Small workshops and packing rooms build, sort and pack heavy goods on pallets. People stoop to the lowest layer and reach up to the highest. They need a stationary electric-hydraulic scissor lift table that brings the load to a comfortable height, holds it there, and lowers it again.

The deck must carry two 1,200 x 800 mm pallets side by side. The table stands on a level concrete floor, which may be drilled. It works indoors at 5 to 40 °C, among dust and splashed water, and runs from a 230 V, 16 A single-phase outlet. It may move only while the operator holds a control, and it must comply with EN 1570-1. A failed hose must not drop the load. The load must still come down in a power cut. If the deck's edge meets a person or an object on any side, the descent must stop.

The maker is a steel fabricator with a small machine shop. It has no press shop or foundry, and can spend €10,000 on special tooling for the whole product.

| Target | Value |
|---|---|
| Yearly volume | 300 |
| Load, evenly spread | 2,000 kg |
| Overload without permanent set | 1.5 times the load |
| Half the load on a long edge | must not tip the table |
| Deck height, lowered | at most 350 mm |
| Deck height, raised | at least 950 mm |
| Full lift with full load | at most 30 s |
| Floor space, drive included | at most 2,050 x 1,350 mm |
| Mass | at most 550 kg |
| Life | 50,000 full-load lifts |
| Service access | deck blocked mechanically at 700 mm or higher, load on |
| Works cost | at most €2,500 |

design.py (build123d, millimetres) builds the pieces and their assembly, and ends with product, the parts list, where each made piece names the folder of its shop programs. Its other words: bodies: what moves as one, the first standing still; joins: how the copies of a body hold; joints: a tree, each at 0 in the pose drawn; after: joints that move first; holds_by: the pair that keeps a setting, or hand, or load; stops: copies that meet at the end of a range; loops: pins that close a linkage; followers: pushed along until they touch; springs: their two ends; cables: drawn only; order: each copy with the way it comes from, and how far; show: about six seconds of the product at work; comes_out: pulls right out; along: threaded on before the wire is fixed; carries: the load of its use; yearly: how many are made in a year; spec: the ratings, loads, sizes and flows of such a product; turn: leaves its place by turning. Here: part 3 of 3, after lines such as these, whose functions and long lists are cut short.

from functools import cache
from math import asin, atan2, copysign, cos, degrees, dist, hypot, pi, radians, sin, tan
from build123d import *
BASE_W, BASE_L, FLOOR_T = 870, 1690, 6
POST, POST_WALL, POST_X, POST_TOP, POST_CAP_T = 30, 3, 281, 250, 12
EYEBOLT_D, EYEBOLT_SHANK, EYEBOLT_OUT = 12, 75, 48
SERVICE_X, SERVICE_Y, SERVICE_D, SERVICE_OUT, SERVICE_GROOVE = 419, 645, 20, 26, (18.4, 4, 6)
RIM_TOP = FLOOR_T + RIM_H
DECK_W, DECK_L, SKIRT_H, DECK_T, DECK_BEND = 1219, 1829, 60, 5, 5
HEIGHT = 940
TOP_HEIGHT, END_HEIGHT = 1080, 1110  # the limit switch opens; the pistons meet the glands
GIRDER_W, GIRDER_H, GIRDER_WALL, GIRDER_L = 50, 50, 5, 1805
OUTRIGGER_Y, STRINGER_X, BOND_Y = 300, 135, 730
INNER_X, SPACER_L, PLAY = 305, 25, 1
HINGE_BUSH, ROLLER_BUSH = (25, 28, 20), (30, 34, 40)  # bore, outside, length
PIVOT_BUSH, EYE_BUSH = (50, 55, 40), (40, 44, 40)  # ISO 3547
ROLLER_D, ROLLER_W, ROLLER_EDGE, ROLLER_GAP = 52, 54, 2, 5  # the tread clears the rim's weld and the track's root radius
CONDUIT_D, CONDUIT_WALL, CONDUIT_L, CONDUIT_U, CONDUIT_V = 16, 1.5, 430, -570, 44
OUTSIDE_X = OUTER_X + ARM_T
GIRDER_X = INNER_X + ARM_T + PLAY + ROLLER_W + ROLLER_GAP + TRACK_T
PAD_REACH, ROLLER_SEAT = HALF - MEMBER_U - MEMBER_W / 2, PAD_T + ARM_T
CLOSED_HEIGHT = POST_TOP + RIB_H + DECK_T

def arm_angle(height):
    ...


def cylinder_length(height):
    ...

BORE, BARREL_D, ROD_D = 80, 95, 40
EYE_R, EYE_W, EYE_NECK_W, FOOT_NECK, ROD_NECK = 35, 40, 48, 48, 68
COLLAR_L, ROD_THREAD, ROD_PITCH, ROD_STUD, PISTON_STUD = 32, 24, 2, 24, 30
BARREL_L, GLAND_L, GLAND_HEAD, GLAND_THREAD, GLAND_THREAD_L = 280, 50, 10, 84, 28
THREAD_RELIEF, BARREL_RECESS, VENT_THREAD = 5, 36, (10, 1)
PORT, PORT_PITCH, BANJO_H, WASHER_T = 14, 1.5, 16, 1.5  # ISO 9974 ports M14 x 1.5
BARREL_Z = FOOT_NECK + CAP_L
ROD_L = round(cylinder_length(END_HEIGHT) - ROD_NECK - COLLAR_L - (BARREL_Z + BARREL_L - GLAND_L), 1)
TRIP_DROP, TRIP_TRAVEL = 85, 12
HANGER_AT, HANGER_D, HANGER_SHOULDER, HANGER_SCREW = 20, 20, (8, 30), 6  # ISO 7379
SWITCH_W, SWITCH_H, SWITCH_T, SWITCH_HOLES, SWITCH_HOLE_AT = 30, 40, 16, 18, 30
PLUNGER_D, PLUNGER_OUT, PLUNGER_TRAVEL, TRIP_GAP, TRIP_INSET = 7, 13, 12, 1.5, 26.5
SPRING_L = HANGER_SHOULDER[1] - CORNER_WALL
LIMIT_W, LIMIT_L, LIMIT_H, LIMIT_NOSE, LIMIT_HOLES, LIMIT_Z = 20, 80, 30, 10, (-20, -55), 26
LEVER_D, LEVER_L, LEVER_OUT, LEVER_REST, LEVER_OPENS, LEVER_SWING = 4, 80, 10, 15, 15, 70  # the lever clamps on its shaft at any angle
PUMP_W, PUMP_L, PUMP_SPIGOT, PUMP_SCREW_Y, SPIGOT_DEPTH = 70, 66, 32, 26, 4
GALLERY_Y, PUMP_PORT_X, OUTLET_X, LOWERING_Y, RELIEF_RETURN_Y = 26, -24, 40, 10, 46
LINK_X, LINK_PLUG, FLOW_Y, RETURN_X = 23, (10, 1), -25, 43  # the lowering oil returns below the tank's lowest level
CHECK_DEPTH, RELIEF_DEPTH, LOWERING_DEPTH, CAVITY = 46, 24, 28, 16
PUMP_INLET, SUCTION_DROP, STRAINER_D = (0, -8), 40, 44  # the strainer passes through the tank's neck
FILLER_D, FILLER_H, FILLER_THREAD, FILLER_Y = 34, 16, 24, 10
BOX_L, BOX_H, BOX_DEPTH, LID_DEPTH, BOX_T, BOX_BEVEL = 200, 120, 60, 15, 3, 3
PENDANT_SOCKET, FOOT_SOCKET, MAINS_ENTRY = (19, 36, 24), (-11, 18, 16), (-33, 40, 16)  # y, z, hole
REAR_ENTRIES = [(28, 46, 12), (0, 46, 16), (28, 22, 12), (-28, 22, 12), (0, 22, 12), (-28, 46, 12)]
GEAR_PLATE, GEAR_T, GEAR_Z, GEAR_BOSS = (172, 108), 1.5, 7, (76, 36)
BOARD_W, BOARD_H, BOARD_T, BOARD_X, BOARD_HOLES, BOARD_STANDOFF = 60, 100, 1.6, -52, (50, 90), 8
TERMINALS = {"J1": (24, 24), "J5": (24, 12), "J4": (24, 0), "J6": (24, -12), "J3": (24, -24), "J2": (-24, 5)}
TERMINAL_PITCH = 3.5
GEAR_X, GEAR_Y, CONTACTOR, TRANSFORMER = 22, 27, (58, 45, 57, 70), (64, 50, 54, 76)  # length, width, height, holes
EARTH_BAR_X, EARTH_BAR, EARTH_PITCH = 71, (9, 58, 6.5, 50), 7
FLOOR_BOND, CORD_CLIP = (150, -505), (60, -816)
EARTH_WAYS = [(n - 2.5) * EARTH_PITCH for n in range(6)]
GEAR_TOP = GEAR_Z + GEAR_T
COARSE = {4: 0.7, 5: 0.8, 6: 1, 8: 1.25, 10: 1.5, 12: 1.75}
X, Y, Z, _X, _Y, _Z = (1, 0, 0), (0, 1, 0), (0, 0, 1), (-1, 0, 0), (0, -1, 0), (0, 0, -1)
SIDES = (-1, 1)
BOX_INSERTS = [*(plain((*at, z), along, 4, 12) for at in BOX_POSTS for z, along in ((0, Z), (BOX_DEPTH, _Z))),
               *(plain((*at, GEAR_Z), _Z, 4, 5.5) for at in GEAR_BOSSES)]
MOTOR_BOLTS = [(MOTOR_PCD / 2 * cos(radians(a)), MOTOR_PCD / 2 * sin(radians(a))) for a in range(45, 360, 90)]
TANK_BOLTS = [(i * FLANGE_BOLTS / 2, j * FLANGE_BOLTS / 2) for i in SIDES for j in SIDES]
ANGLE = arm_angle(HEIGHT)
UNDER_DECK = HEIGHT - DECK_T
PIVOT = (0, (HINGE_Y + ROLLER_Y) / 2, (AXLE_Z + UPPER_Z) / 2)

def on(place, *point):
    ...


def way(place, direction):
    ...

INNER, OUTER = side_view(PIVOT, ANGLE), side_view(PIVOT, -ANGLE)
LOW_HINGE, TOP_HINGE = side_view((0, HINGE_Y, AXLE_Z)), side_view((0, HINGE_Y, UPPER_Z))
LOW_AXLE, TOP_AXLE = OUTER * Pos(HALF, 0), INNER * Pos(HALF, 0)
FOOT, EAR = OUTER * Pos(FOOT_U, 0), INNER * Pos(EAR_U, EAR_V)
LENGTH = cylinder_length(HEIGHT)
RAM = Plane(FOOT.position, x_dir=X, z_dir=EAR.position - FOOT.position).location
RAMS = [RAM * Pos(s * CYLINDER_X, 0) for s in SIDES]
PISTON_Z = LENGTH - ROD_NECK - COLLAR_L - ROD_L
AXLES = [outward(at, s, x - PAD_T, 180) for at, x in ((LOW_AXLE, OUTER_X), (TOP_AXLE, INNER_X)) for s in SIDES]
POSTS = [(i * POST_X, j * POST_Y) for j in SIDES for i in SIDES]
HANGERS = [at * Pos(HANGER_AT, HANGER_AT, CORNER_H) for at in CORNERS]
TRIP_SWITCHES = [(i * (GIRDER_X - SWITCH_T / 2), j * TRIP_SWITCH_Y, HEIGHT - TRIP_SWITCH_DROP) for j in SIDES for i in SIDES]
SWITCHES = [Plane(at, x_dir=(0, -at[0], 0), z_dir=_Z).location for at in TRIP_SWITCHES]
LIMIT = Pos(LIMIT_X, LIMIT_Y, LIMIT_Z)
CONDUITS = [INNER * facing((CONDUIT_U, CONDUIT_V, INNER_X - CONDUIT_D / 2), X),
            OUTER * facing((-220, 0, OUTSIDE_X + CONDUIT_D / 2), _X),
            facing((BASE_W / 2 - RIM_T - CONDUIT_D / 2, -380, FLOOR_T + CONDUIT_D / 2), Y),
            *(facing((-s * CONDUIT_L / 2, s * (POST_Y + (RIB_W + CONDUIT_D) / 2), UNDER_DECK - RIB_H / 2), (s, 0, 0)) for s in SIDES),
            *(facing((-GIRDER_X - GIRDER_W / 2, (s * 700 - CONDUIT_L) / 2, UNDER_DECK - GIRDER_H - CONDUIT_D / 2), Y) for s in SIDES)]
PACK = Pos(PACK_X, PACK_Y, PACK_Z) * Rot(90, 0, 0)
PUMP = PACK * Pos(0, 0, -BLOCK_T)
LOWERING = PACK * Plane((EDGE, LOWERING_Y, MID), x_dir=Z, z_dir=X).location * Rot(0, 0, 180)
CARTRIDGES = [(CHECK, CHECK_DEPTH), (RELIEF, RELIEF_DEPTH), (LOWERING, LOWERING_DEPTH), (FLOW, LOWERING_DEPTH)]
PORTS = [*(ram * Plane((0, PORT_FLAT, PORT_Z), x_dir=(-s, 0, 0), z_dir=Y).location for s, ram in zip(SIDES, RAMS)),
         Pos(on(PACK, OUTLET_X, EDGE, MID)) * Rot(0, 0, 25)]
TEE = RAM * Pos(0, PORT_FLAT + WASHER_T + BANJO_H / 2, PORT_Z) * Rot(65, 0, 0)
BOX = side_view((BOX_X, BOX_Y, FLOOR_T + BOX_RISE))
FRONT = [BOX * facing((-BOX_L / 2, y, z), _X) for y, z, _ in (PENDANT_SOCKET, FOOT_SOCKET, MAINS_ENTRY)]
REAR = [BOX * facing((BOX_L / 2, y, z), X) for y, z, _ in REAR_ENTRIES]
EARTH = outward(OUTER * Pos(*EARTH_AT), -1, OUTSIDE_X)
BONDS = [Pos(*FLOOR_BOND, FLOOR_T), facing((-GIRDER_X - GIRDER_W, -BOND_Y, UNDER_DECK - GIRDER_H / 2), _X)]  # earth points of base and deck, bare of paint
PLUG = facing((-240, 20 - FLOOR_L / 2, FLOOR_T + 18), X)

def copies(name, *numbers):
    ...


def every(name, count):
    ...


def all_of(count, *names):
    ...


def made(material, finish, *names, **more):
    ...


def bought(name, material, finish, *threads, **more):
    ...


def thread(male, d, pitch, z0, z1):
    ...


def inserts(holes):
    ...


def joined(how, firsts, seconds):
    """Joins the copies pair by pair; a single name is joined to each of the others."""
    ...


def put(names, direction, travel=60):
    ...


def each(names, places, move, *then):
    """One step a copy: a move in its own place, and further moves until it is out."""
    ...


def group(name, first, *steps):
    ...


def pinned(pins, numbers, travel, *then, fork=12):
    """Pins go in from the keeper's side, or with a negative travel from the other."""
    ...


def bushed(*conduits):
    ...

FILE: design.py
def tagged(n):
    return [put(f"{name}-{n}", way(BONDS[n - 1], Z), 80) for name in ("Tag lock washer", "Earth tag", "Tag screw")]


def sprung(n, *names):
    """Seals and split bands are folded or stretched into their grooves."""
    return [{"put": [f"{name}-{n}"], "in_place": "opened"} for name in names]

def cylinder_steps(n):
    """The piston is tightened by its spanner holes, with the rod held by its eye."""
    up, down = way(RAM, Z), way(RAM, _Z)
    return [
        group(f"gland {n}", f"Gland-{n}", *sprung(n, "Rod band", "Rod seal", "Wiper")),
        group(f"rod {n}", f"Rod-{n}", put(f"Rod collar-{n}", up, 80), put(f"Rod eye-{n}", up), put(f"Eye bush-{n + 2}", X),
              put(f"Eye screw-{n}", way(RAM, _Y)), put(f"@gland {n}", down, 300), put(f"Piston-{n}", down),
              *sprung(n, "Piston seal", "Piston band")),
        group(f"cylinder {n}", f"Cylinder cap-{n}", put(f"Foot eye-{n}", down), put(f"Barrel-{n}", up), put(f"Eye bush-{n}", X),
              put(f"@rod {n}", up, 300), put(f"Ram breather-{n}", way(RAM, _Y)))]


def valve_steps(n, *parts):
    return {"group": f"valve {n}", "steps": [{"put": list(parts)}, put(f"Cartridge seal-{n}", way(CARTRIDGES[n - 1][0], _Z), 70), *sprung(n, "Nose ring")]}


def cable(d, finish, *points):
    return {"d": d, "finish": finish, "through": [[body, on(at, *point), way(at, heading)] for body, at, point, heading in points]}


def wire(colour, start, end):
    """A core in the control box, arched from terminal to terminal."""
    across = tuple(Vector(end[0] - start[0], end[1] - start[1]).normalized())
    crown = ((start[0] + end[0]) / 2, (start[1] + end[1]) / 2, max(start[2], end[2]) + 4)
    return cable(2, f"{colour} plastic", ("base", BOX, start, Z), ("base", BOX, crown, across), ("base", BOX, end, _Z))


def pin(terminal, n, of=2):
    x, y = TERMINALS[terminal]
    return BOARD_X + x, y + (n - (of + 1) / 2) * TERMINAL_PITCH * (1 if x > 0 else -1), GEAR_Z + BOARD_STANDOFF + BOARD_T + 4


def through(body, n):
    """The two ends of a conduit, for a cable."""
    return [(body, CONDUITS[n], (0, 0, z), Z) for z in (-4, CONDUIT_L + 4)]


def gland_exit(n):
    return [("base", REAR[n], (0, 0, z), Z) for z in (-8, 23)]


def trip_entry(n, up, heading):
    x, y, z = TRIP_SWITCHES[n]
    return "deck", WORLD, (x, y - copysign(SWITCH_W / 2, y), z + up), heading


WORLD = Location()
MAINS = (8 - BOX_L / 2, *MAINS_ENTRY[:2])
TRIP_LEAD, MOTOR_LEAD, VALVE_LEAD, LIMIT_LEAD, EARTH_LEAD, FUSE_SIDE = ((BOX_L / 2 - 8, y, z) for y, z, _ in REAR_ENTRIES)
FUSE_TIP = (BOX_L / 2 - 40, *FUSE_SIDE[1:])
LINE, LOAD = ([(GEAR_X + x, y - GEAR_Y, GEAR_TOP + CONTACTOR[2]) for y in (-14, 0, 14)] for x in (-22, 22))  # L, N and a coil end on each side
PRIMARY, SECONDARY = ([(GEAR_X + x, y + GEAR_Y, GEAR_TOP + TRANSFORMER[2]) for y in (-10, 10)] for x in (24, -24))
PENDANT = [(12 - BOX_L / 2, PENDANT_SOCKET[0] + y, PENDANT_SOCKET[1] + z) for y in (4, -4) for z in (4, -4)]
PEDAL = [(12 - BOX_L / 2, FOOT_SOCKET[0] + y, FOOT_SOCKET[1]) for y in (3, 0, -3)]
GROUND = [(EARTH_BAR_X, y, GEAR_TOP + EARTH_BAR[2]) for y in EARTH_WAYS]  # one core in each way
WIRES = [("brown", MAINS, FUSE_TIP), ("brown", FUSE_SIDE, LINE[0]), ("blue", MAINS, LINE[1]),
         *(("green", *ends) for ends in zip(GROUND[1:], (MAINS, MOTOR_LEAD, EARTH_LEAD, TRIP_LEAD))),
         ("brown", LOAD[0], MOTOR_LEAD), ("blue", LOAD[1], MOTOR_LEAD), ("brown", LINE[0], PRIMARY[0]), ("blue", LINE[1], PRIMARY[1]),
         *(("red", end, pin("J1", n)) for n, end in enumerate(SECONDARY, 1)), ("red", pin("J5", 1), LINE[2]), ("red", pin("J5", 2), LOAD[2]),
         *(("red", pin(terminal, n), lead) for terminal, lead in (("J3", LIMIT_LEAD), ("J4", TRIP_LEAD), ("J6", VALVE_LEAD)) for n in (1, 2)),
         *(("red", pin("J2", n, 4), end) for n, end in enumerate(PENDANT, 1)), *(("red", pin("J2", n, 4), end) for n, end in enumerate(PEDAL, 2))]
ON_FLOOR, UNDER_GIRDER, CORD_Y = FLOOR_T + 4, UNDER_DECK - GIRDER_H - 12, CORD_CLIP[1] - 12.5

CABLES = [
    # pressure hose DN6, 1100 long; its slack is taken up as the table closes
    cable(14, "black rubber", ("base", PORTS[2], (60, 0, WASHER_T + BANJO_H / 2), X), ("base", WORLD, (157, -400, 130), (0.65, 0.55, -0.5)),
          ("base", WORLD, (250, -245, 25), (0.1, 1, -0.3)), ("base", WORLD, (198, -70, 20), (-0.3, 0.95, 0.1)),
          ("base", WORLD, (128, 150, 72), (-0.45, 0.65, 0.6)), ("barrels", TEE, (0, 0, 64), _Z)),
    # mains cord, 3 cores; its 3 m are drawn short
    cable(8, "black rubber", ("base", FRONT[2], (0, 0, -8), Z), ("base", FRONT[2], (0, 0, 25), Z),
          ("base", WORLD, (136, -812, 22), (-0.3, -0.8, -0.5)),
          ("base", WORLD, (90, CORD_Y, FLOOR_T + 6.3), _X), ("base", WORLD, (-120, CORD_Y, FLOOR_T + 6.3), _X), ("base", PLUG, (0, 0, 56), _Z)),
    # motor, 3 cores
    cable(8, "black rubber", *gland_exit(1), ("base", WORLD, (108, -503, 62), (-1, 0, -0.2)), ("base", WORLD, (70, -560, 20), _Y),
          ("base", WORLD, (50, -660, 18), _Y), ("base", PACK, (106, -72, 165), Y)),
    # lowering coil, 2 cores
    cable(6, "black rubber", *gland_exit(2), ("base", WORLD, (90, -490, 110), (-0.7, 0.2, 0.7)), ("base", LOWERING, (0, 20, 38), _Z)),
    # limit switch, 2 cores
    cable(6, "black rubber", *gland_exit(3), ("base", WORLD, (200, -445, ON_FLOOR), X), ("base", WORLD, (385, -445, ON_FLOOR), X),
          *through("base", 2), ("base", LIMIT, (LIMIT_W / 2, LIMIT_NOSE - LIMIT_L, 0), Y)),
    # trip switches, 2 cores and earth
    cable(6, "black rubber", *gland_exit(0), ("base", WORLD, (105, -520, 135), _X), ("base", WORLD, (83, -570, 100), (0, -0.7, -0.7)),
          ("base", WORLD, (83, -760, 18), _Y), ("base", WORLD, (130, -800, ON_FLOOR), X), ("base", WORLD, (240, -790, ON_FLOOR), X),
          ("base", WORLD, (275, -740, 30), (0, 0.8, 0.6)), ("inner", INNER, (CONDUIT_U - 120, 30, INNER_X - CONDUIT_D / 2), X), *through("inner", 0),
          ("inner", INNER, (-20, 110, INNER_X - 28), (0.6, 0.8, 0)), ("inner", INNER, (25, 135, INNER_X + 10), Z),
          ("outer", OUTER, (-140, 70, OUTSIDE_X + 8), (-0.4, -0.8, 0.4)), *through("outer", 1),
          ("deck", WORLD, (GIRDER_X - 10, -790, UNDER_GIRDER - 6), _Y), trip_entry(1, 6, _Y)),
    # from switch to switch, in series
    cable(6, "black rubber", trip_entry(1, 20, Y), ("deck", WORLD, (340, -852, 905), _X), *through("deck", 3),
          ("deck", WORLD, (-340, -852, 905), _X), trip_entry(0, 20, _Y)),
    cable(6, "black rubber", trip_entry(0, 6, Y), ("deck", WORLD, (-398, -835, UNDER_GIRDER), Y), *through("deck", 5), *through("deck", 6),
          ("deck", WORLD, (-398, 835, UNDER_GIRDER), Y), trip_entry(2, 6, Y)),
    cable(6, "black rubber", trip_entry(2, 20, _Y), ("deck", WORLD, (-340, 852, 905), X), *through("deck", 4),
          ("deck", WORLD, (340, 852, 905), X), trip_entry(3, 20, Y)),
    # earth leads to the base, and from the arms to the deck
    cable(4, "green plastic", *gland_exit(4), ("base", WORLD, (125, -505, 22), (0.8, 0, -0.6)), ("base", BONDS[0], (-4, 0, 2.5), X)),
    cable(4, "green plastic", ("outer", EARTH, (-13, 0, 6), _X), ("outer", EARTH, (-80, -25, 20), (-0.9, -0.2, 0.3)),
          ("deck", WORLD, (-445, -BOND_Y, UNDER_GIRDER - 10), Z), ("deck", Pos(0, 0, -4), on(BONDS[1], 0, 0, 2.5), Z)),
    *(wire(*core) for core in WIRES)]

S235, S355, C45, CRMO, SHEET = "mild steel S235", "structural steel S355", "steel C45", "alloy steel 42CrMo4", "steel DC01"
RED, BLACK, CREAM, ZINC = "#a3141b paint", "black paint", "#e6e2d3 plastic", "zinc steel"
DRY_BUSH = "mild steel strip with sintered bronze and PTFE lining", "tin-plated steel"
MOTOR = "power-pack motor 90L, 230 V single phase, 2.2 kW, 2800 rpm, with capacitors and thermal cut-out"
GEAR_PUMP = "hydraulic gear pump 1.6 cm3/rev, 210 bar"
SWITCH = "long-travel plunger switch 24 V 3 A, normally closed, opens after 2 of 12 mm, IP67"
LIMIT_SWITCH = f"limit switch 24 V 3 A with adjustable rod lever, normally closed, opens after {LEVER_OPENS} of {LEVER_SWING} degrees, IP65"
SOLENOID_VALVE = "solenoid poppet valve cartridge M16 x 1.5, normally closed, with manual override, 24 V 18 W, 250 bar"
BREATHER = "filler breather M24 x 1.5 with dipstick"
BOX_COVER = "cover with gasket for the stock enclosure 200 x 120 x 75, IP65"
CARTRIDGE = thread(True, CAVITY, PORT_PITCH, 0, -12)
HOLLOW_BOLT = thread(True, PORT, PORT_PITCH, -BANJO_H - WASHER_T, -BANJO_H - 2 * WASHER_T - 12)
STROKE = [cylinder_length(h) - LENGTH for h in (CLOSED_HEIGHT, END_HEIGHT)]
LIFT = [arm_angle(h) - ANGLE for h in (CLOSED_HEIGHT, END_HEIGHT)]
EYEBOLT_TURNS = 360 * (EYEBOLT_SHANK - EYEBOLT_OUT) / COARSE[EYEBOLT_D]
RATED_LOAD, RATED_BAR, RELIEF_BAR = 22250, 160, 175
OUTLET = on(PORTS[2], 50, 0, WASHER_T + BANJO_H / 2)
SIDEWAYS = [_X, X]
INNER_ARMS, OUTER_ARMS = every("Inner arm", 2), every("Outer arm", 2)
RIMS = ["Side rim-1", "Switch rim-1"]
DECK_TILT = 4  # its front is held up while its tracks slide onto the rollers

product = {
    "name": "Electric-hydraulic scissor lift table",
    "yearly": 300,
    "pieces": {
        **made(S235, RED, "Side rim", "Switch rim", "Pin guide", "Front rim", "End rim", "Post", "Post cap", "Base lug", "Deck", "Deck lug", "Hanger"),
        **made(S355, RED, "Floor", "Girder", "Rest tube", "Cross rib", "Stringer", "Outrigger", "Track"),

        **made(S355, BLACK, "Inner arm", "Outer arm", "Roller pad", "Beam", "Ear", "Arm ear", "Pivot boss", "Pivot hub", "Low member", "Foot lug",
               "Foot eye", "Cylinder cap", "Rod collar", "Branch pipe"),
        **made(S235, BLACK, "Hinge spacer", "Eye spacer", "Pivot cap", "Keeper", "Pack plate", "Tank neck", "Tank flange", "Filler socket",
               "Drain socket", "Box bracket"),
        **made(S235, BLACK, "Arm conduit", folder="conduit"),
        **made(S235, RED, "Frame conduit", folder="conduit"),
        **made(SHEET, BLACK, "Tank shell", "Tank side", "Tank bottom"),
        **made("galvanised steel DX51D", ZINC, "Gear plate"),
        **made(CRMO, "blackened steel", "Pivot pin", "Hinge pin", "Roller pin", "Cylinder pin"),
        **made(C45, "blackened steel", "Roller"),
        **made(CRMO, ZINC, "Service pin"),

        **made(S355, BLACK, "Barrel", threads=[thread(False, GLAND_THREAD, ROD_PITCH, BARREL_L, BARREL_L - GLAND_THREAD_L - 2)]),
        **made("ductile iron", "blackened steel", "Gland", threads=[thread(True, GLAND_THREAD, ROD_PITCH, -THREAD_RELIEF, -GLAND_THREAD_L)]),
        **made("ductile iron", "steel", "Piston", threads=[thread(False, ROD_THREAD, ROD_PITCH, 0, -PISTON_STUD - 4)]),
        **made(C45, "chrome", "Rod", threads=[thread(True, ROD_THREAD, ROD_PITCH, -THREAD_RELIEF, -PISTON_STUD),
                                              thread(True, ROD_THREAD, ROD_PITCH, ROD_L + THREAD_RELIEF, ROD_L + COLLAR_L + ROD_STUD)]),
        **made(S355, BLACK, "Rod eye", threads=[{**thread(False, ROD_THREAD, ROD_PITCH, 0, 0), "from": [0, -ROD_NECK, 0],
                                                 "to": [0, ROD_STUD + 4 - ROD_NECK, 0]}]),
        **made("aluminium 6063-T6", "aluminium", "End rail", "Side rail"),
        **made("aluminium 6061-T6", "aluminium", "Valve block"),
        **made("PA6-GF30", "black plastic", "Trip corner"),
        **made("spring steel", "steel", "Trip spring"),
        **made("FR4", "green", "Relay board"),
        **{name: {"bought": size} for name, size in {
            "Pivot bolt": "ISO4017 M12x25", "Keeper screw": "ISO4762 M8x12", "Earth screw": "ISO4762 M6x20", "Rail screw": "TAPPING 3.5x9.5",
            "Switch screw": "ISO4762 M4x20", "Plate screw": "ISO7380 M5x10", "Block screw": "ISO7380 M10x20", "Motor bolt": "ISO4017 M8x22",
            "Pump screw": "ISO4762 M8x80", "Tank bolt": "ISO4017 M6x14", "Box bolt": "ISO4017 M4x12", "Lid screw": "ISO4762 M4x16",
            "Board screw": "ISO4762 M3x6", "Gear screw": "ISO7380 M4x6", "Clinch nut": "CLINCH M4", "Board standoff": "STANDOFF M3x8",
            "Bar screw": "ISO7380 M4x10", "Bracket screw": "ISO7380 M5x8", "Tag screw": "ISO7380 M4x6", "Clip screw": "ISO7380 M4x6",
            "Limit screw": "ISO4762 M4x25", "Boss screw": "ISO4026 M8x30", "Eye screw": "ISO4026 M6x16", "Nose ring": "ORING 7x1.5",
            "Pump ring": "ORING 6.5x1.5", "Spigot ring": "ORING 34x2", "Tank ring": "ORING 114x3"}.items()},
        **{f"{name} bush": bought("wrapped composite bush {} x {} x {}".format(*size), *DRY_BUSH)
           for name, size in (("Pivot", PIVOT_BUSH), ("Hinge", HINGE_BUSH), ("Roller", ROLLER_BUSH), ("Eye", EYE_BUSH))},
        "Eyebolt": bought("long-shank eye bolt M12 x 75, 340 kg", "steel", ZINC, thread(True, EYEBOLT_D, COARSE[EYEBOLT_D], 0, -EYEBOLT_SHANK)),
        "Hanger screw": bought("shoulder screw 8 x 30, M6, ISO 7379, 12.9", "alloy steel 12.9", "blackened steel",
                               thread(True, HANGER_SCREW, 1, 0, -11)),
        "Rod seal": bought("nitrile lip seal for a 40 mm rod, groove 50 x 8, 250 bar", "rubber NBR", "black rubber"),
        "Piston seal": bought("polyurethane lip seal for an 80 mm piston, 93 Shore A, groove 70 x 8, 250 bar", "TPU", "black rubber"),
        "Wiper": bought("nitrile wiper for a 40 mm rod, 48 x 4 / 7", "rubber NBR", "black rubber"),
        "Rod band": bought("guide tape 25 x 1.5, PTFE with bronze, cut for a 40 mm rod", "PTFE", "brown plastic", flexible=True),
        "Piston band": bought("guide tape 15 x 1.5, PTFE with bronze, cut for an 80 mm piston", "PTFE", "brown plastic", flexible=True),
        "Ram breather": bought("sintered bronze breather filter M10 x 1, 40 micron", "brass", "brass", thread(True, *VENT_THREAD, 0, -6)),
        "Hinge washer": bought("plain washer 25 x 44 x 4, ISO 7089", "steel", ZINC),
        "Bonded seal": bought("bonded seal washer M14, nitrile lip, 400 bar", "steel", ZINC),  # ring and lip are drawn as one
        "Cartridge seal": bought("bonded seal washer M16, nitrile lip, 400 bar", "steel", ZINC),
        "Link plug": bought("taper screw plug DIN 906 M10 x 1, with sealant", "steel", ZINC, thread(True, *LINK_PLUG, 0, -8)),
        "Drain plug": bought("screw plug DIN908 M14x1.5, steel, hexagon socket 6", "steel", ZINC, thread(True, PORT, PORT_PITCH, 0, -12)),
        "Drain ring": bought("flat sealing ring DIN 7603 14 x 18 x 1.5, copper, for M14", "copper", "copper"),
        "Pipe banjo": bought("banjo M14 with cutting ring for 10 mm pipe, 250 bar", "steel", "blackened steel"),
        "Hose banjo": bought("banjo M14, crimped on hose DN6, 225 bar", "steel", "brass"),
        "Hose end": bought("swivel end M14 x 1.5, crimped on hose DN6, 225 bar", "steel", "blackened steel", thread(False, PORT, PORT_PITCH, 0, 10)),
        "Tee": bought("tee with cutting rings for 10 mm pipe, branch M14 x 1.5, 250 bar", "steel", "blackened steel",
                      thread(True, PORT, PORT_PITCH, 12, 24)),
        "Burst valve": bought("banjo bolt M14 x 1.5 with hose-burst valve, 350 bar", "steel", ZINC, HOLLOW_BOLT),
        "Banjo bolt": bought("banjo bolt M14 x 1.5", "steel", "brass", HOLLOW_BOLT),
        "Motor": bought(MOTOR, "aluminium", "aluminium", grams=15000),
        "Motor cowl": bought(MOTOR, "steel", "#c9cbce paint", grams=450),
        "Motor shaft": bought(MOTOR, "steel", "steel"),
        "Coupling": bought("power-pack tang coupling", "steel", "steel"),
        "Pump": bought(GEAR_PUMP, "aluminium", "aluminium",
                       {**thread(False, 16, PORT_PITCH, 0, 0), "from": [*PUMP_INLET, -PUMP_L], "to": [*PUMP_INLET, 16 - PUMP_L]}, grams=900),
        "Pump shaft": bought(GEAR_PUMP, "steel", "steel"),
        "Strainer": bought("suction elbow M16 x 1.5 with strainer, 90 micron", "steel", ZINC, CARTRIDGE, grams=80),
        "Check valve": bought("check valve cartridge M16 x 1.5, 250 bar", "steel", ZINC, CARTRIDGE),
        "Relief valve": bought(f"relief valve cartridge M16 x 1.5, set to {RELIEF_BAR} bar", "steel", ZINC, CARTRIDGE),
        "Lowering valve": bought(SOLENOID_VALVE, "steel", "blackened steel", CARTRIDGE),
        "Lowering poppet": bought(SOLENOID_VALVE, "steel", "steel"),
        "Flow control": bought("pressure-compensated flow regulator cartridge M16 x 1.5, 4 l/min, 250 bar", "steel", ZINC, CARTRIDGE),
        "Breather": bought(BREATHER, "PA6", "black plastic", thread(True, FILLER_THREAD, PORT_PITCH, 0, -12)),
        "Breather cap": bought(BREATHER, "PA6", "#c0282e plastic"),
        "Switch": bought(SWITCH, "zinc", "dark grey paint", grams=90),
        "Switch plunger": bought(SWITCH, "stainless steel", "steel"),
        "Limit switch": bought(LIMIT_SWITCH, "zinc", "dark grey paint", grams=130),
        "Limit lever": bought(LIMIT_SWITCH, "steel", "blackened steel"),
        "Earth terminal": bought("insulated earth terminal for M6", "brass", "#b01c22 plastic"),
        "Terminal lock washer": bought("toothed lock washer DIN 6798 A 6.4", "spring steel", ZINC),
        "Tag lock washer": bought("toothed lock washer DIN 6798 A 4.3", "spring steel", ZINC),
        "Earth tag": bought("ring terminal M4", "copper", "tin-plated steel"),
        # The enclosure's brass inserts are drawn as threads, and it is drilled for its sockets and glands before fitting
        "Control box": bought("stock enclosure 200 x 120 x 75 with brass inserts, IP65", "ABS V0", CREAM, *inserts(BOX_INSERTS)),
        "Box lid": bought(BOX_COVER, "ABS V0", CREAM),
        "Lid gasket": bought(BOX_COVER, "foam", "black rubber"),
        "Earth bar": bought("brass earth terminal bar, 6 ways, 4 mm2", "brass", "brass"),
        "Contactor": bought("motor contactor 230 V, 16 A AC-3, coil 24 V DC 3 W", "PA6-GF30 V0", "grey plastic", grams=225),
        "Transformer": bought("safety transformer 230 V to 20 V, 35 VA, with fuse", "steel", "dark grey paint", grams=850),
        "Pendant socket": bought("round panel socket M24, 4 pins, 24 V 10 A", "zinc", "chrome", thread(True, PENDANT_SOCKET[2], PORT_PITCH, 0, -12)),
        "Foot socket": bought("round panel socket M16, 3 pins, 24 V 7 A", "zinc", "chrome", thread(True, FOOT_SOCKET[2], PORT_PITCH, 0, -12)),
        "Socket nut": bought("panel nut M24 x 1.5", "brass", "chrome", thread(False, PENDANT_SOCKET[2], PORT_PITCH, 0, 4)),
        "Large gland": bought("cable gland M16 x 1.5, nylon, IP68", "PA6", "black plastic", thread(True, 16, PORT_PITCH, 0, -8)),
        "Small gland": bought("cable gland M12 x 1.5, nylon, IP68", "PA6", "black plastic", thread(True, 12, PORT_PITCH, 0, -8)),
        "Large locknut": bought("panel nut M16 x 1.5", "brass", "chrome", thread(False, 16, PORT_PITCH, 0, 5)),
        "Small locknut": bought("panel nut M12 x 1.5", "brass", "chrome", thread(False, 12, PORT_PITCH, 0, 5)),
        "Fuse holder": bought("panel fuse holder M12 with time-lag fuse 6.3 x 32, 250 V 16 A", "PA6 V0", "black plastic",
                              thread(True, 12, PORT_PITCH, 0, -10)),
        "Conduit bush": bought("rubber end grommet for 16 mm conduit", "rubber", "black rubber"),
        "Cord clip": bought("rubber-lined steel clamp for an 8 mm cord, band 12 wide", "steel", ZINC),
        "Plug": bought("European mains plug CEE 7/7, 16 A, cord 3 x 1.5 mm2", "PVC", "black plastic")},
    "bodies": {
        "base": ["Floor-1"],
        "inner": [*INNER_ARMS, "Beam-1", "Arm conduit-1", *all_of(2, "Ear", "Arm ear", "Pivot boss", "Pivot pin", "Boss screw"),
                  *all_of(2, "Pivot cap", "Pivot bolt", "Hinge bush", "Hinge spacer", "Hinge washer", "Conduit bush"),
                  *copies("Roller pad", 3, 4), *copies("Roller pin", 3, 4), *copies("Cylinder pin", 3, 4), *copies("Eye spacer", 5, 6, 7, 8),
                  *copies("Keeper", 7, 8, 11, 12), *copies("Keeper screw", 7, 8, 11, 12)],
        "outer": [*OUTER_ARMS, "Low member-1", "Arm conduit-2", "Earth terminal-1", "Terminal lock washer-1", "Earth screw-1",
                  *all_of(4, "Foot lug", "Eye spacer"), *all_of(2, "Pivot hub", "Pivot bush", "Roller pad", "Roller pin", "Cylinder pin"),
                  *(c for name in ("Hinge bush", "Hinge spacer", "Hinge washer", "Conduit bush") for c in copies(name, 3, 4)),
                  *copies("Keeper", 5, 6, 9, 10), *copies("Keeper screw", 5, 6, 9, 10)],
        "deck": ["Deck-1", "Cross rib-1", "Tag lock washer-2", "Earth tag-2", "Tag screw-2", *all_of(2, "Girder", "Rest tube", "Track"),
                 *all_of(4, "Stringer", "Outrigger", "Deck lug", "Hanger", "Hanger screw", "Trip spring", "Switch"), *every("Switch screw", 8),
                 *copies("Frame conduit", 2, 3, 4, 5), *copies("Conduit bush", *range(7, 15)),
                 *(c for name in ("Hinge pin", "Keeper", "Keeper screw") for c in copies(name, 3, 4))],
        "barrels": ["Tee-1", "Hose end-1", *every("Bonded seal", 4), *all_of(2, "Wiper", "Rod band", "Ram breather"),
                    *all_of(2, "Foot eye", "Cylinder cap", "Barrel", "Gland", "Rod seal", "Eye bush", "Pipe banjo", "Burst valve", "Branch pipe")],
        **{f"rod {n}": [f"Eye bush-{n + 2}", *(f"{name}-{n}" for name in ("Rod", "Piston", "Piston seal", "Piston band", "Rod collar", "Rod eye", "Eye screw"))]
           for n in (1, 2)},
        **{f"roller {n}": [f"Roller-{n}", f"Roller bush-{n}"] for n in range(1, 5)},
        "trip bar": [*every("Trip corner", 4), *every("End rail", 2), *every("Side rail", 2), *every("Rail screw", 8)],
        **{f"plunger {n}": [f"Switch plunger-{n}"] for n in range(1, 5)},
        "limit lever": ["Limit lever-1"],
        **{f"eyebolt {n}": [f"Eyebolt-{n}"] for n in range(1, 5)},
        **{f"service pin {n}": [f"Service pin-{n}"] for n in (1, 2)},
        "rotor": ["Motor shaft-1", "Coupling-1", "Pump shaft-1"],
        "poppet": ["Lowering poppet-1"]},
    "joins": [  # welds are MIG fillets; threadlocker holds the pistons, rod eyes, glands and all screws in metal, and is not listed
        *joined("weld", "Floor-1", [*RIMS, "Front rim-1", "End rim-1", *every("Post", 4), *every("Base lug", 4)]),
        *joined("weld", "Front rim-1", [*RIMS, *copies("Post", 1, 2)]),
        *joined("weld", "End rim-1", [*RIMS, *copies("Post", 3, 4)]),
        *joined("weld", every("Post", 4), every("Post cap", 4)), *joined("weld", RIMS, every("Pin guide", 2)),
        *joined("weld", "Beam-1", all_of(2, "Ear", "Arm ear")), *joined("weld", OUTER_ARMS, every("Pivot hub", 2)),
        # Each boss has a 10 mm fillet at its collar, and its bevel is filled and ground flush before the beam goes on
        *joined("weld", 2 * INNER_ARMS + every("Arm ear", 2), all_of(2, "Arm ear", "Pivot boss", "Pivot boss")),
        *joined("weld", ["Inner arm-2", "Outer arm-2", "Switch rim-1", *every("Rest tube", 2), "Girder-1", "Girder-1"],
                every("Arm conduit", 2) + every("Frame conduit", 5)),
        *joined("weld", "Low member-1", [*OUTER_ARMS, *every("Foot lug", 4), *copies("Roller pad", 1, 2)]),
        # Each pad is welded all round: 7 mm fillets, and at its nose a ground 5 mm groove that is filled and dressed flush, clear of the floor
        *joined("weld", OUTER_ARMS + INNER_ARMS, every("Roller pad", 4)),
        *joined("weld", "Deck-1", ["Cross rib-1", *all_of(2, "Girder", "Rest tube", "Track"),
                                   *all_of(4, "Stringer", "Outrigger", "Deck lug", "Hanger")]),
        *joined("weld", "Rest tube-1", every("Deck lug", 4)),
        *(j for n in (1, 2) for j in joined("weld", f"Girder-{n}", ["Cross rib-1", f"Track-{n}", *every("Rest tube", 2),
                                                                    *copies("Outrigger", 2 * n - 1, 2 * n)])),
        *joined("weld", "Cross rib-1", every("Stringer", 4)), *joined("weld", 2 * every("Rest tube", 2), every("Stringer", 4)),
        *joined("weld", 2 * every("Cylinder cap", 2), every("Foot eye", 2) + every("Barrel", 2)),
        *joined("weld", "Tank shell-1", [*every("Tank side", 2), "Tank bottom-1", "Tank neck-1", "Filler socket-1", "Drain socket-1"]),
        *joined("weld", "Tank bottom-1", every("Tank side", 2)), ["Tank neck-1", "Tank flange-1", "weld"],
        *joined("press", every("Pivot hub", 2) + INNER_ARMS + OUTER_ARMS, every("Pivot bush", 2) + every("Hinge bush", 4)),  # bushes are sold oversize
        *joined("press", every("Roller", 4), every("Roller bush", 4)),
        *joined("press", every("Foot eye", 2) + every("Rod eye", 2), every("Eye bush", 4)),
        *joined("press", [c for c in every("Arm conduit", 2) + every("Frame conduit", 5) for _ in SIDES], every("Conduit bush", 14)),
        *joined("press", "Gear plate-1", [*every("Clinch nut", 6), *every("Board standoff", 4)]),
        # The fittings' nuts swage cutting rings onto the pipes
        *joined("crimp", every("Pipe banjo", 2), every("Branch pipe", 2)), *joined("crimp", "Tee-1", every("Branch pipe", 2)),
        ["Plug-1", "Floor-1", "rests"]],
    "joints": [
        {"name": "lift", "type": "hinge", "on": "base", "moves": "inner", "at": on(LOW_HINGE, 0, 0), "axis": X},
        {"name": "pivot", "type": "hinge", "on": "inner", "moves": "outer", "at": PIVOT, "axis": X},
        {"name": "deck", "type": "hinge", "on": "outer", "moves": "deck", "at": on(TOP_HINGE, 0, 0), "axis": X},
        {"name": "foot", "type": "hinge", "on": "outer", "moves": "barrels", "at": on(FOOT, 0, 0), "axis": X},
        *({"name": f"ram {n}", "type": "slide", "on": "barrels", "moves": f"rod {n}", "at": on(ram, 0, 0, PISTON_Z), "axis": way(RAM, Z),
           "range": STROKE, "holds_by": "load",  # the oil that the check and lowering valves trap
           # The eyebolts are taken right out before the table is closed
           "after": {f"eyebolt {k}": EYEBOLT_TURNS for k in range(1, 5)}} for n, ram in enumerate(RAMS, 1)),
        *({"name": f"roller {n}", "type": "hinge", "on": "outer" if n < 3 else "inner", "moves": f"roller {n}",
           "at": on(at, 0, 0, ROLLER_SEAT + ROLLER_W / 2), "axis": X} for n, at in enumerate(AXLES, 1)),
        {"name": "trip", "type": "slide", "on": "deck", "moves": "trip bar", "at": (0, 0, HEIGHT - TRIP_DROP), "axis": Z, "range": [0, TRIP_TRAVEL]},
        *({"name": f"switch {n}", "type": "slide", "on": "deck", "moves": f"plunger {n}",
           "at": on(at, 0, 0), "axis": way(at, _Z), "range": [0, PLUNGER_TRAVEL]} for n, at in enumerate(SWITCHES, 1)),
        {"name": "limit", "type": "hinge", "on": "base", "moves": "limit lever", "at": on(LIMIT, 0, 0), "axis": X, "range": [0, LEVER_SWING]},
        *({"name": f"eyebolt {n}", "type": "screw", "on": "base", "moves": f"eyebolt {n}", "at": (*at, POST_TOP),
           "axis": Z, "pitch": COARSE[EYEBOLT_D], "range": [0, EYEBOLT_TURNS], "comes_out": True} for n, at in enumerate(POSTS, 1)),
        *({"name": f"service pin {n}", "type": "slide", "on": "base", "moves": f"service pin {n}",
           "at": (s * SERVICE_X, -SERVICE_Y, RIM_TOP), "axis": Z, "range": [0, RIM_TOP], "comes_out": True} for n, s in enumerate(SIDES, 1)),
        {"name": "motor", "type": "hinge", "on": "base", "moves": "rotor", "at": on(PACK, 0, 0), "axis": Y},
        {"name": "lowering valve", "type": "slide", "on": "base", "moves": "poppet", "at": on(LOWERING, 0, 0), "axis": X, "range": [0, 4]}],
    "loops": [
        *({"between": ["base" if n < 3 else "deck", f"roller {n}"], "type": "slot", "at": on(at, 0, 0, ROLLER_SEAT + ROLLER_W - 10),
           "axis": X, "along": Y} for n, at in enumerate(AXLES, 1)),
        *({"between": [f"rod {n}", "inner"], "at": on(ram, 0, 0, LENGTH), "axis": X} for n, ram in enumerate(RAMS, 1))],
    "stops": [
        {"joint": "ram 1", "at": STROKE[0], "between": ["Rest tube-1", "Post cap-1"]},
        {"joint": "ram 1", "at": STROKE[1], "between": ["Piston-1", "Gland-1"]},
        {"joint": "trip", "at": 0, "between": ["Trip corner-1", "Hanger screw-1"]},
        {"joint": "trip", "at": TRIP_TRAVEL, "between": ["Trip corner-1", "Hanger-1"]}],
    "followers": [*({"joint": f"switch {n}", "between": [f"Switch plunger-{n}", by], "toward": -1} for n, by in enumerate(copies("End rail", 1, 1, 2, 2), 1)),
                  {"joint": "limit", "between": ["Limit lever-1", "Roller-2"], "toward": -1}],
    "springs": [{"copy": f"Trip spring-{n}", "from": ["trip bar", on(at, 0, 0)], "to": ["deck", on(at, 0, 0, SPRING_L)]}
                for n, at in enumerate(HANGERS, 1)],
    "cables": CABLES,
    "order": [
        {"put": ["Floor-1"]}, put(every("Base lug", 4), Z), put(RIMS, Z), put(every("Pin guide", 2), Z), put("Front rim-1", _Y), put("End rim-1", Y),
        put(every("Post", 4), Z, 80), put(every("Post cap", 4), Z), put("Frame conduit-1", _X), *bushed(3),
        *(group(f"arm {n}", f"Inner arm-{n}", put([f"Arm ear-{n}", f"Roller pad-{n + 2}"], SIDEWAYS[2 - n]),
                put(f"Pivot boss-{n}", SIDEWAYS[n - 1])) for n in (1, 2)),
        group("inner frame", "Beam-1", *(put(f"{name}{n}", SIDEWAYS[n - 1], 140) for name in ("Ear-", "@arm ") for n in (1, 2)), put("Arm conduit-1", _X),
              *(put(f"Hinge bush-{n}", SIDEWAYS[n - 1]) for n in (1, 2)), *bushed(1)),
        group("outer frame", "Low member-1", put(every("Foot lug", 4), way(OUTER, _X)),
              put("Outer arm-1", _X), put("Outer arm-2", X), put(copies("Roller pad", 1, 2), way(OUTER, X)),
              put("Pivot hub-1", X), put("Pivot hub-2", _X), put("Arm conduit-2", X),
              *(put([f"Pivot bush-{n}", f"Hinge bush-{n + 2}"], SIDEWAYS[n - 1]) for n in (1, 2)), *bushed(2),
              put("Earth terminal-1", _X), put("Terminal lock washer-1", _X), put("Earth screw-1", _X)),
        *cylinder_steps(1), *cylinder_steps(2),
        group("branch line", "Tee-1", *each(every("Branch pipe", 2), PORTS, (-30, 0, 0)), *each(every("Pipe banjo", 2), PORTS, (-30, 0, 0)),
              put("Hose end-1", way(TEE, Z))),
        group("tank", "Tank shell-1", put("Tank side-1", _X), put("Tank side-2", X), put("Tank bottom-1", _Z), put("Filler socket-1", Z),
              put("Drain socket-1", Y), put("Tank neck-1", _Y), put("Tank flange-1", _Y), put("Drain ring-1", Y), put("Drain plug-1", Y)),
        group("deck", "Deck-1", put(every("Hanger", 4), _Z), put(every("Rest tube", 2) + ["Cross rib-1"], _Z), put(every("Deck lug", 4), _Z),
              put(every("Stringer", 4), _Z), put(every("Girder", 2), _Z), put(every("Track", 2), _Z, 80), put(every("Outrigger", 4), _Z),
              put(copies("Frame conduit", 2, 3, 4, 5), _Z), *bushed(4, 5, 6, 7), *tagged(2)),
        put(["Limit switch-1", "Limit lever-1"], _X), put(every("Limit screw", 2), _X),

        put("@inner frame", Z, 300), put(all_of(2, "Hinge spacer", "Hinge washer"), Z), *pinned(every("Hinge pin", 2), (1, 2), 90),
        {"put": ["@outer frame"], "path": [[0, 0, 50], [0, 240, 0], [0, 0, 1100]]},
        *(put(f"{name}-{n}", SIDEWAYS[n - 1], 110) for name in ("Pivot pin", "Pivot cap", "Pivot bolt") for n in (1, 2)),
        put(every("Boss screw", 2), way(INNER, _Y)),
        *(group(f"roller {n}", f"Roller-{n}", put(f"Roller bush-{n}", way(AXLES[n - 1], Z))) for n in range(1, 5)),

        *({"put": [f"@roller {n}"], "path": [[0, 120, 0], [-s * 60, 0, 0], [0, 0, 100]]} for n, s in enumerate(SIDES, 1)),
        *pinned(every("Roller pin", 2), (5, 6), -136, (0, 90, 30), (0, 0, 300)),
        put(["@cylinder 1", "@cylinder 2"], way(OUTER, Y), 200), put(every("Eye spacer", 8), way(RAM, Y), 100),
        *pinned(every("Cylinder pin", 4), (9, 10, 11, 12), 144, fork=18),
        put(copies("Bonded seal", 1, 3), way(RAM, Y)), put("@branch line", way(RAM, Y)), put(copies("Bonded seal", 2, 4), way(RAM, Y)),
        put(every("Burst valve", 2), way(RAM, Y)),
        valve_steps(1, "Check valve-1"), valve_steps(2, "Relief valve-1"), valve_steps(3, "Lowering valve-1", "Lowering poppet-1"),
        valve_steps(4, "Flow control-1"),
        group("pump set", "Valve block-1", put("Link plug-1", _Z), *(put(f"@valve {n}", way(at, Z), 70) for n, (at, _) in enumerate(CARTRIDGES, 1)),
              put(["Motor-1", "Motor cowl-1", "Motor shaft-1"], _Y),
              *({"put": [f"Motor bolt-{n}"], "path": [(0, -23, 0), (0, 0, 3 * y)]} for n, (_, y) in enumerate(MOTOR_BOLTS, 1)),
              put("Coupling-1", Y), put(["Pump ring-1", "Spigot ring-1"], Y),
              put(["Pump-1", "Pump shaft-1"], Y), put(every("Pump screw", 2), Y, 90), put("Strainer-1", Y), put("Tank ring-1", Y),
              put("@tank", Y, 150),
              *({"put": [f"Tank bolt-{n}"], "path": [(0, 15, 0), (3 * x, 0, 0)]} for n, (x, _) in enumerate(TANK_BOLTS, 1)),
              put(["Breather-1", "Breather cap-1"], Z, 120),
              put("Bonded seal-5", Z), put("Hose banjo-1", Z), put("Bonded seal-6", Z), put("Banjo bolt-1", Z),
              put("Pack plate-1", _Z), put(every("Block screw", 2), _Z)),
        {"put": ["@pump set"], "path": [[0, 0, 250], [0, -700, 0]]}, put(every("Plate screw", 4), Z, 220),
        group("gear", "Gear plate-1", put([*every("Clinch nut", 6), *every("Board standoff", 4)], _X, 20),
              put(["Contactor-1", "Transformer-1", "Earth bar-1"], X), put([*every("Gear screw", 4), *every("Bar screw", 2)], X, 80)),
        group("controls", "Control box-1", put("Box bracket-1", _Z, 140), put(every("Box bolt", 4), _X, 20),
              put(["Pendant socket-1", "Foot socket-1", "Large gland-1"], _Y), put(["Large gland-2", *every("Small gland", 4)], Y),
              put(["Socket nut-1", *copies("Large locknut", 1, 3)], Y, 15), put(["Large locknut-2", *every("Small locknut", 4)], _Y, 15),
              put("@gear", X, 80), put(copies("Gear screw", 5, 6, 7, 8), X, 80), put("Relay board-1", X, 80), put(every("Board screw", 4), X, 80),
              put("Fuse holder-1", Y), {"put": ["Small locknut-5"], "path": [(0, -38, 0), (80, 0, 0)]}),
        put("@controls", Z, 150), put(every("Bracket screw", 3), Z, 140), put(["Box lid-1", "Lid gasket-1"], X), put(every("Lid screw", 4), X, 30),
        *tagged(1), put(["Plug-1", "Cord clip-1"], Z, 100), put("Clip screw-1", Z),
        put("@roller 3", _X), put("@roller 4", X), *pinned(copies("Roller pin", 3, 4), (7, 8), -136),
        {"put": ["@deck"], "turn": {"at": on(TOP_AXLE, 0, 0), "axis": _X, "angle": DECK_TILT},
         "path": [way(Rot(-DECK_TILT, 0, 0), (0, 200, 0)), (0, 0, 200)]},
        put([*copies("Hinge spacer", 3, 4), *copies("Hinge washer", 3, 4)], _Z, 80), *pinned(copies("Hinge pin", 3, 4), (3, 4), 96, (0, 0, -200)),
        *(put([f"Switch-{n}", f"Switch plunger-{n}"], _Z, 80) for n in (1, 2, 3, 4)),
        put(copies("Switch screw", 1, 2, 5, 6), X), put(copies("Switch screw", 3, 4, 7, 8), _X),
        group("trip bar", "Trip corner-1", put("End rail-1", Z), put("Trip corner-2", _Z), put(every("Side rail", 2), Z),
              put(copies("Trip corner", 3, 4), _Z),
              put("End rail-2", Z), put(every("Rail screw", 8), Z), put(every("Trip spring", 4), Z)),
        put("@trip bar", _Z, 70), put(every("Hanger screw", 4), _Z, 70), put([*every("Eyebolt", 4), *every("Service pin", 2)], Z, 250)],
    "show": [{"move": {"ram 1": cylinder_length(TOP_HEIGHT) - LENGTH, "motor": 1440}, "seconds": 1.2},
             {"move": {"lowering valve": 4}, "seconds": 0.2},
             {"move": {"ram 1": cylinder_length(430) - LENGTH}, "seconds": 2.2}, {"move": {"trip": TRIP_TRAVEL, "lowering valve": 0}, "seconds": 0.3},
             {"move": {"trip": 0}, "seconds": 0.3}, {"move": {"ram 1": 0, "motor": 5040}, "seconds": 2}],
    "carries": [{"on": ["Deck-1"], "newtons": RATED_LOAD}],
    "spec": {
        "size": [DECK_W, DECK_L, HEIGHT], "volts": 230, "watts": 2200, "ip": 54,
        "work": [{"drive": "ram 1", "by": "fluid", "out": "lift", "travel": LIFT[1] - LIFT[0], "rated": 2 * RATED_BAR / 10 * pi * BORE ** 2 / 4}],
        "loads": [{"in": copy, "bar": RELIEF_BAR} for copy in ("Barrel-1", "Branch pipe-1", "Valve block-1")],
        "flows": [
            {"of": "oil", "bar": RATED_BAR, "in": on(PUMP, PUMP_PORT_X, GALLERY_Y, 3), "out": OUTLET, "bore": 4},
            {"of": "oil", "bar": RATED_BAR, "in": on(TEE, 0, 0, 55), "out": on(RAMS[0], 0, 0, BARREL_Z + 20), "bore": 4},
            {"of": "oil", "bar": RATED_BAR, "in": OUTLET, "out": on(PUMP, RETURN_X, FLOW_Y, 3), "bore": 2,
             "open": {"lowering valve": 4}, "shut": {"lowering valve": 0}}]}}
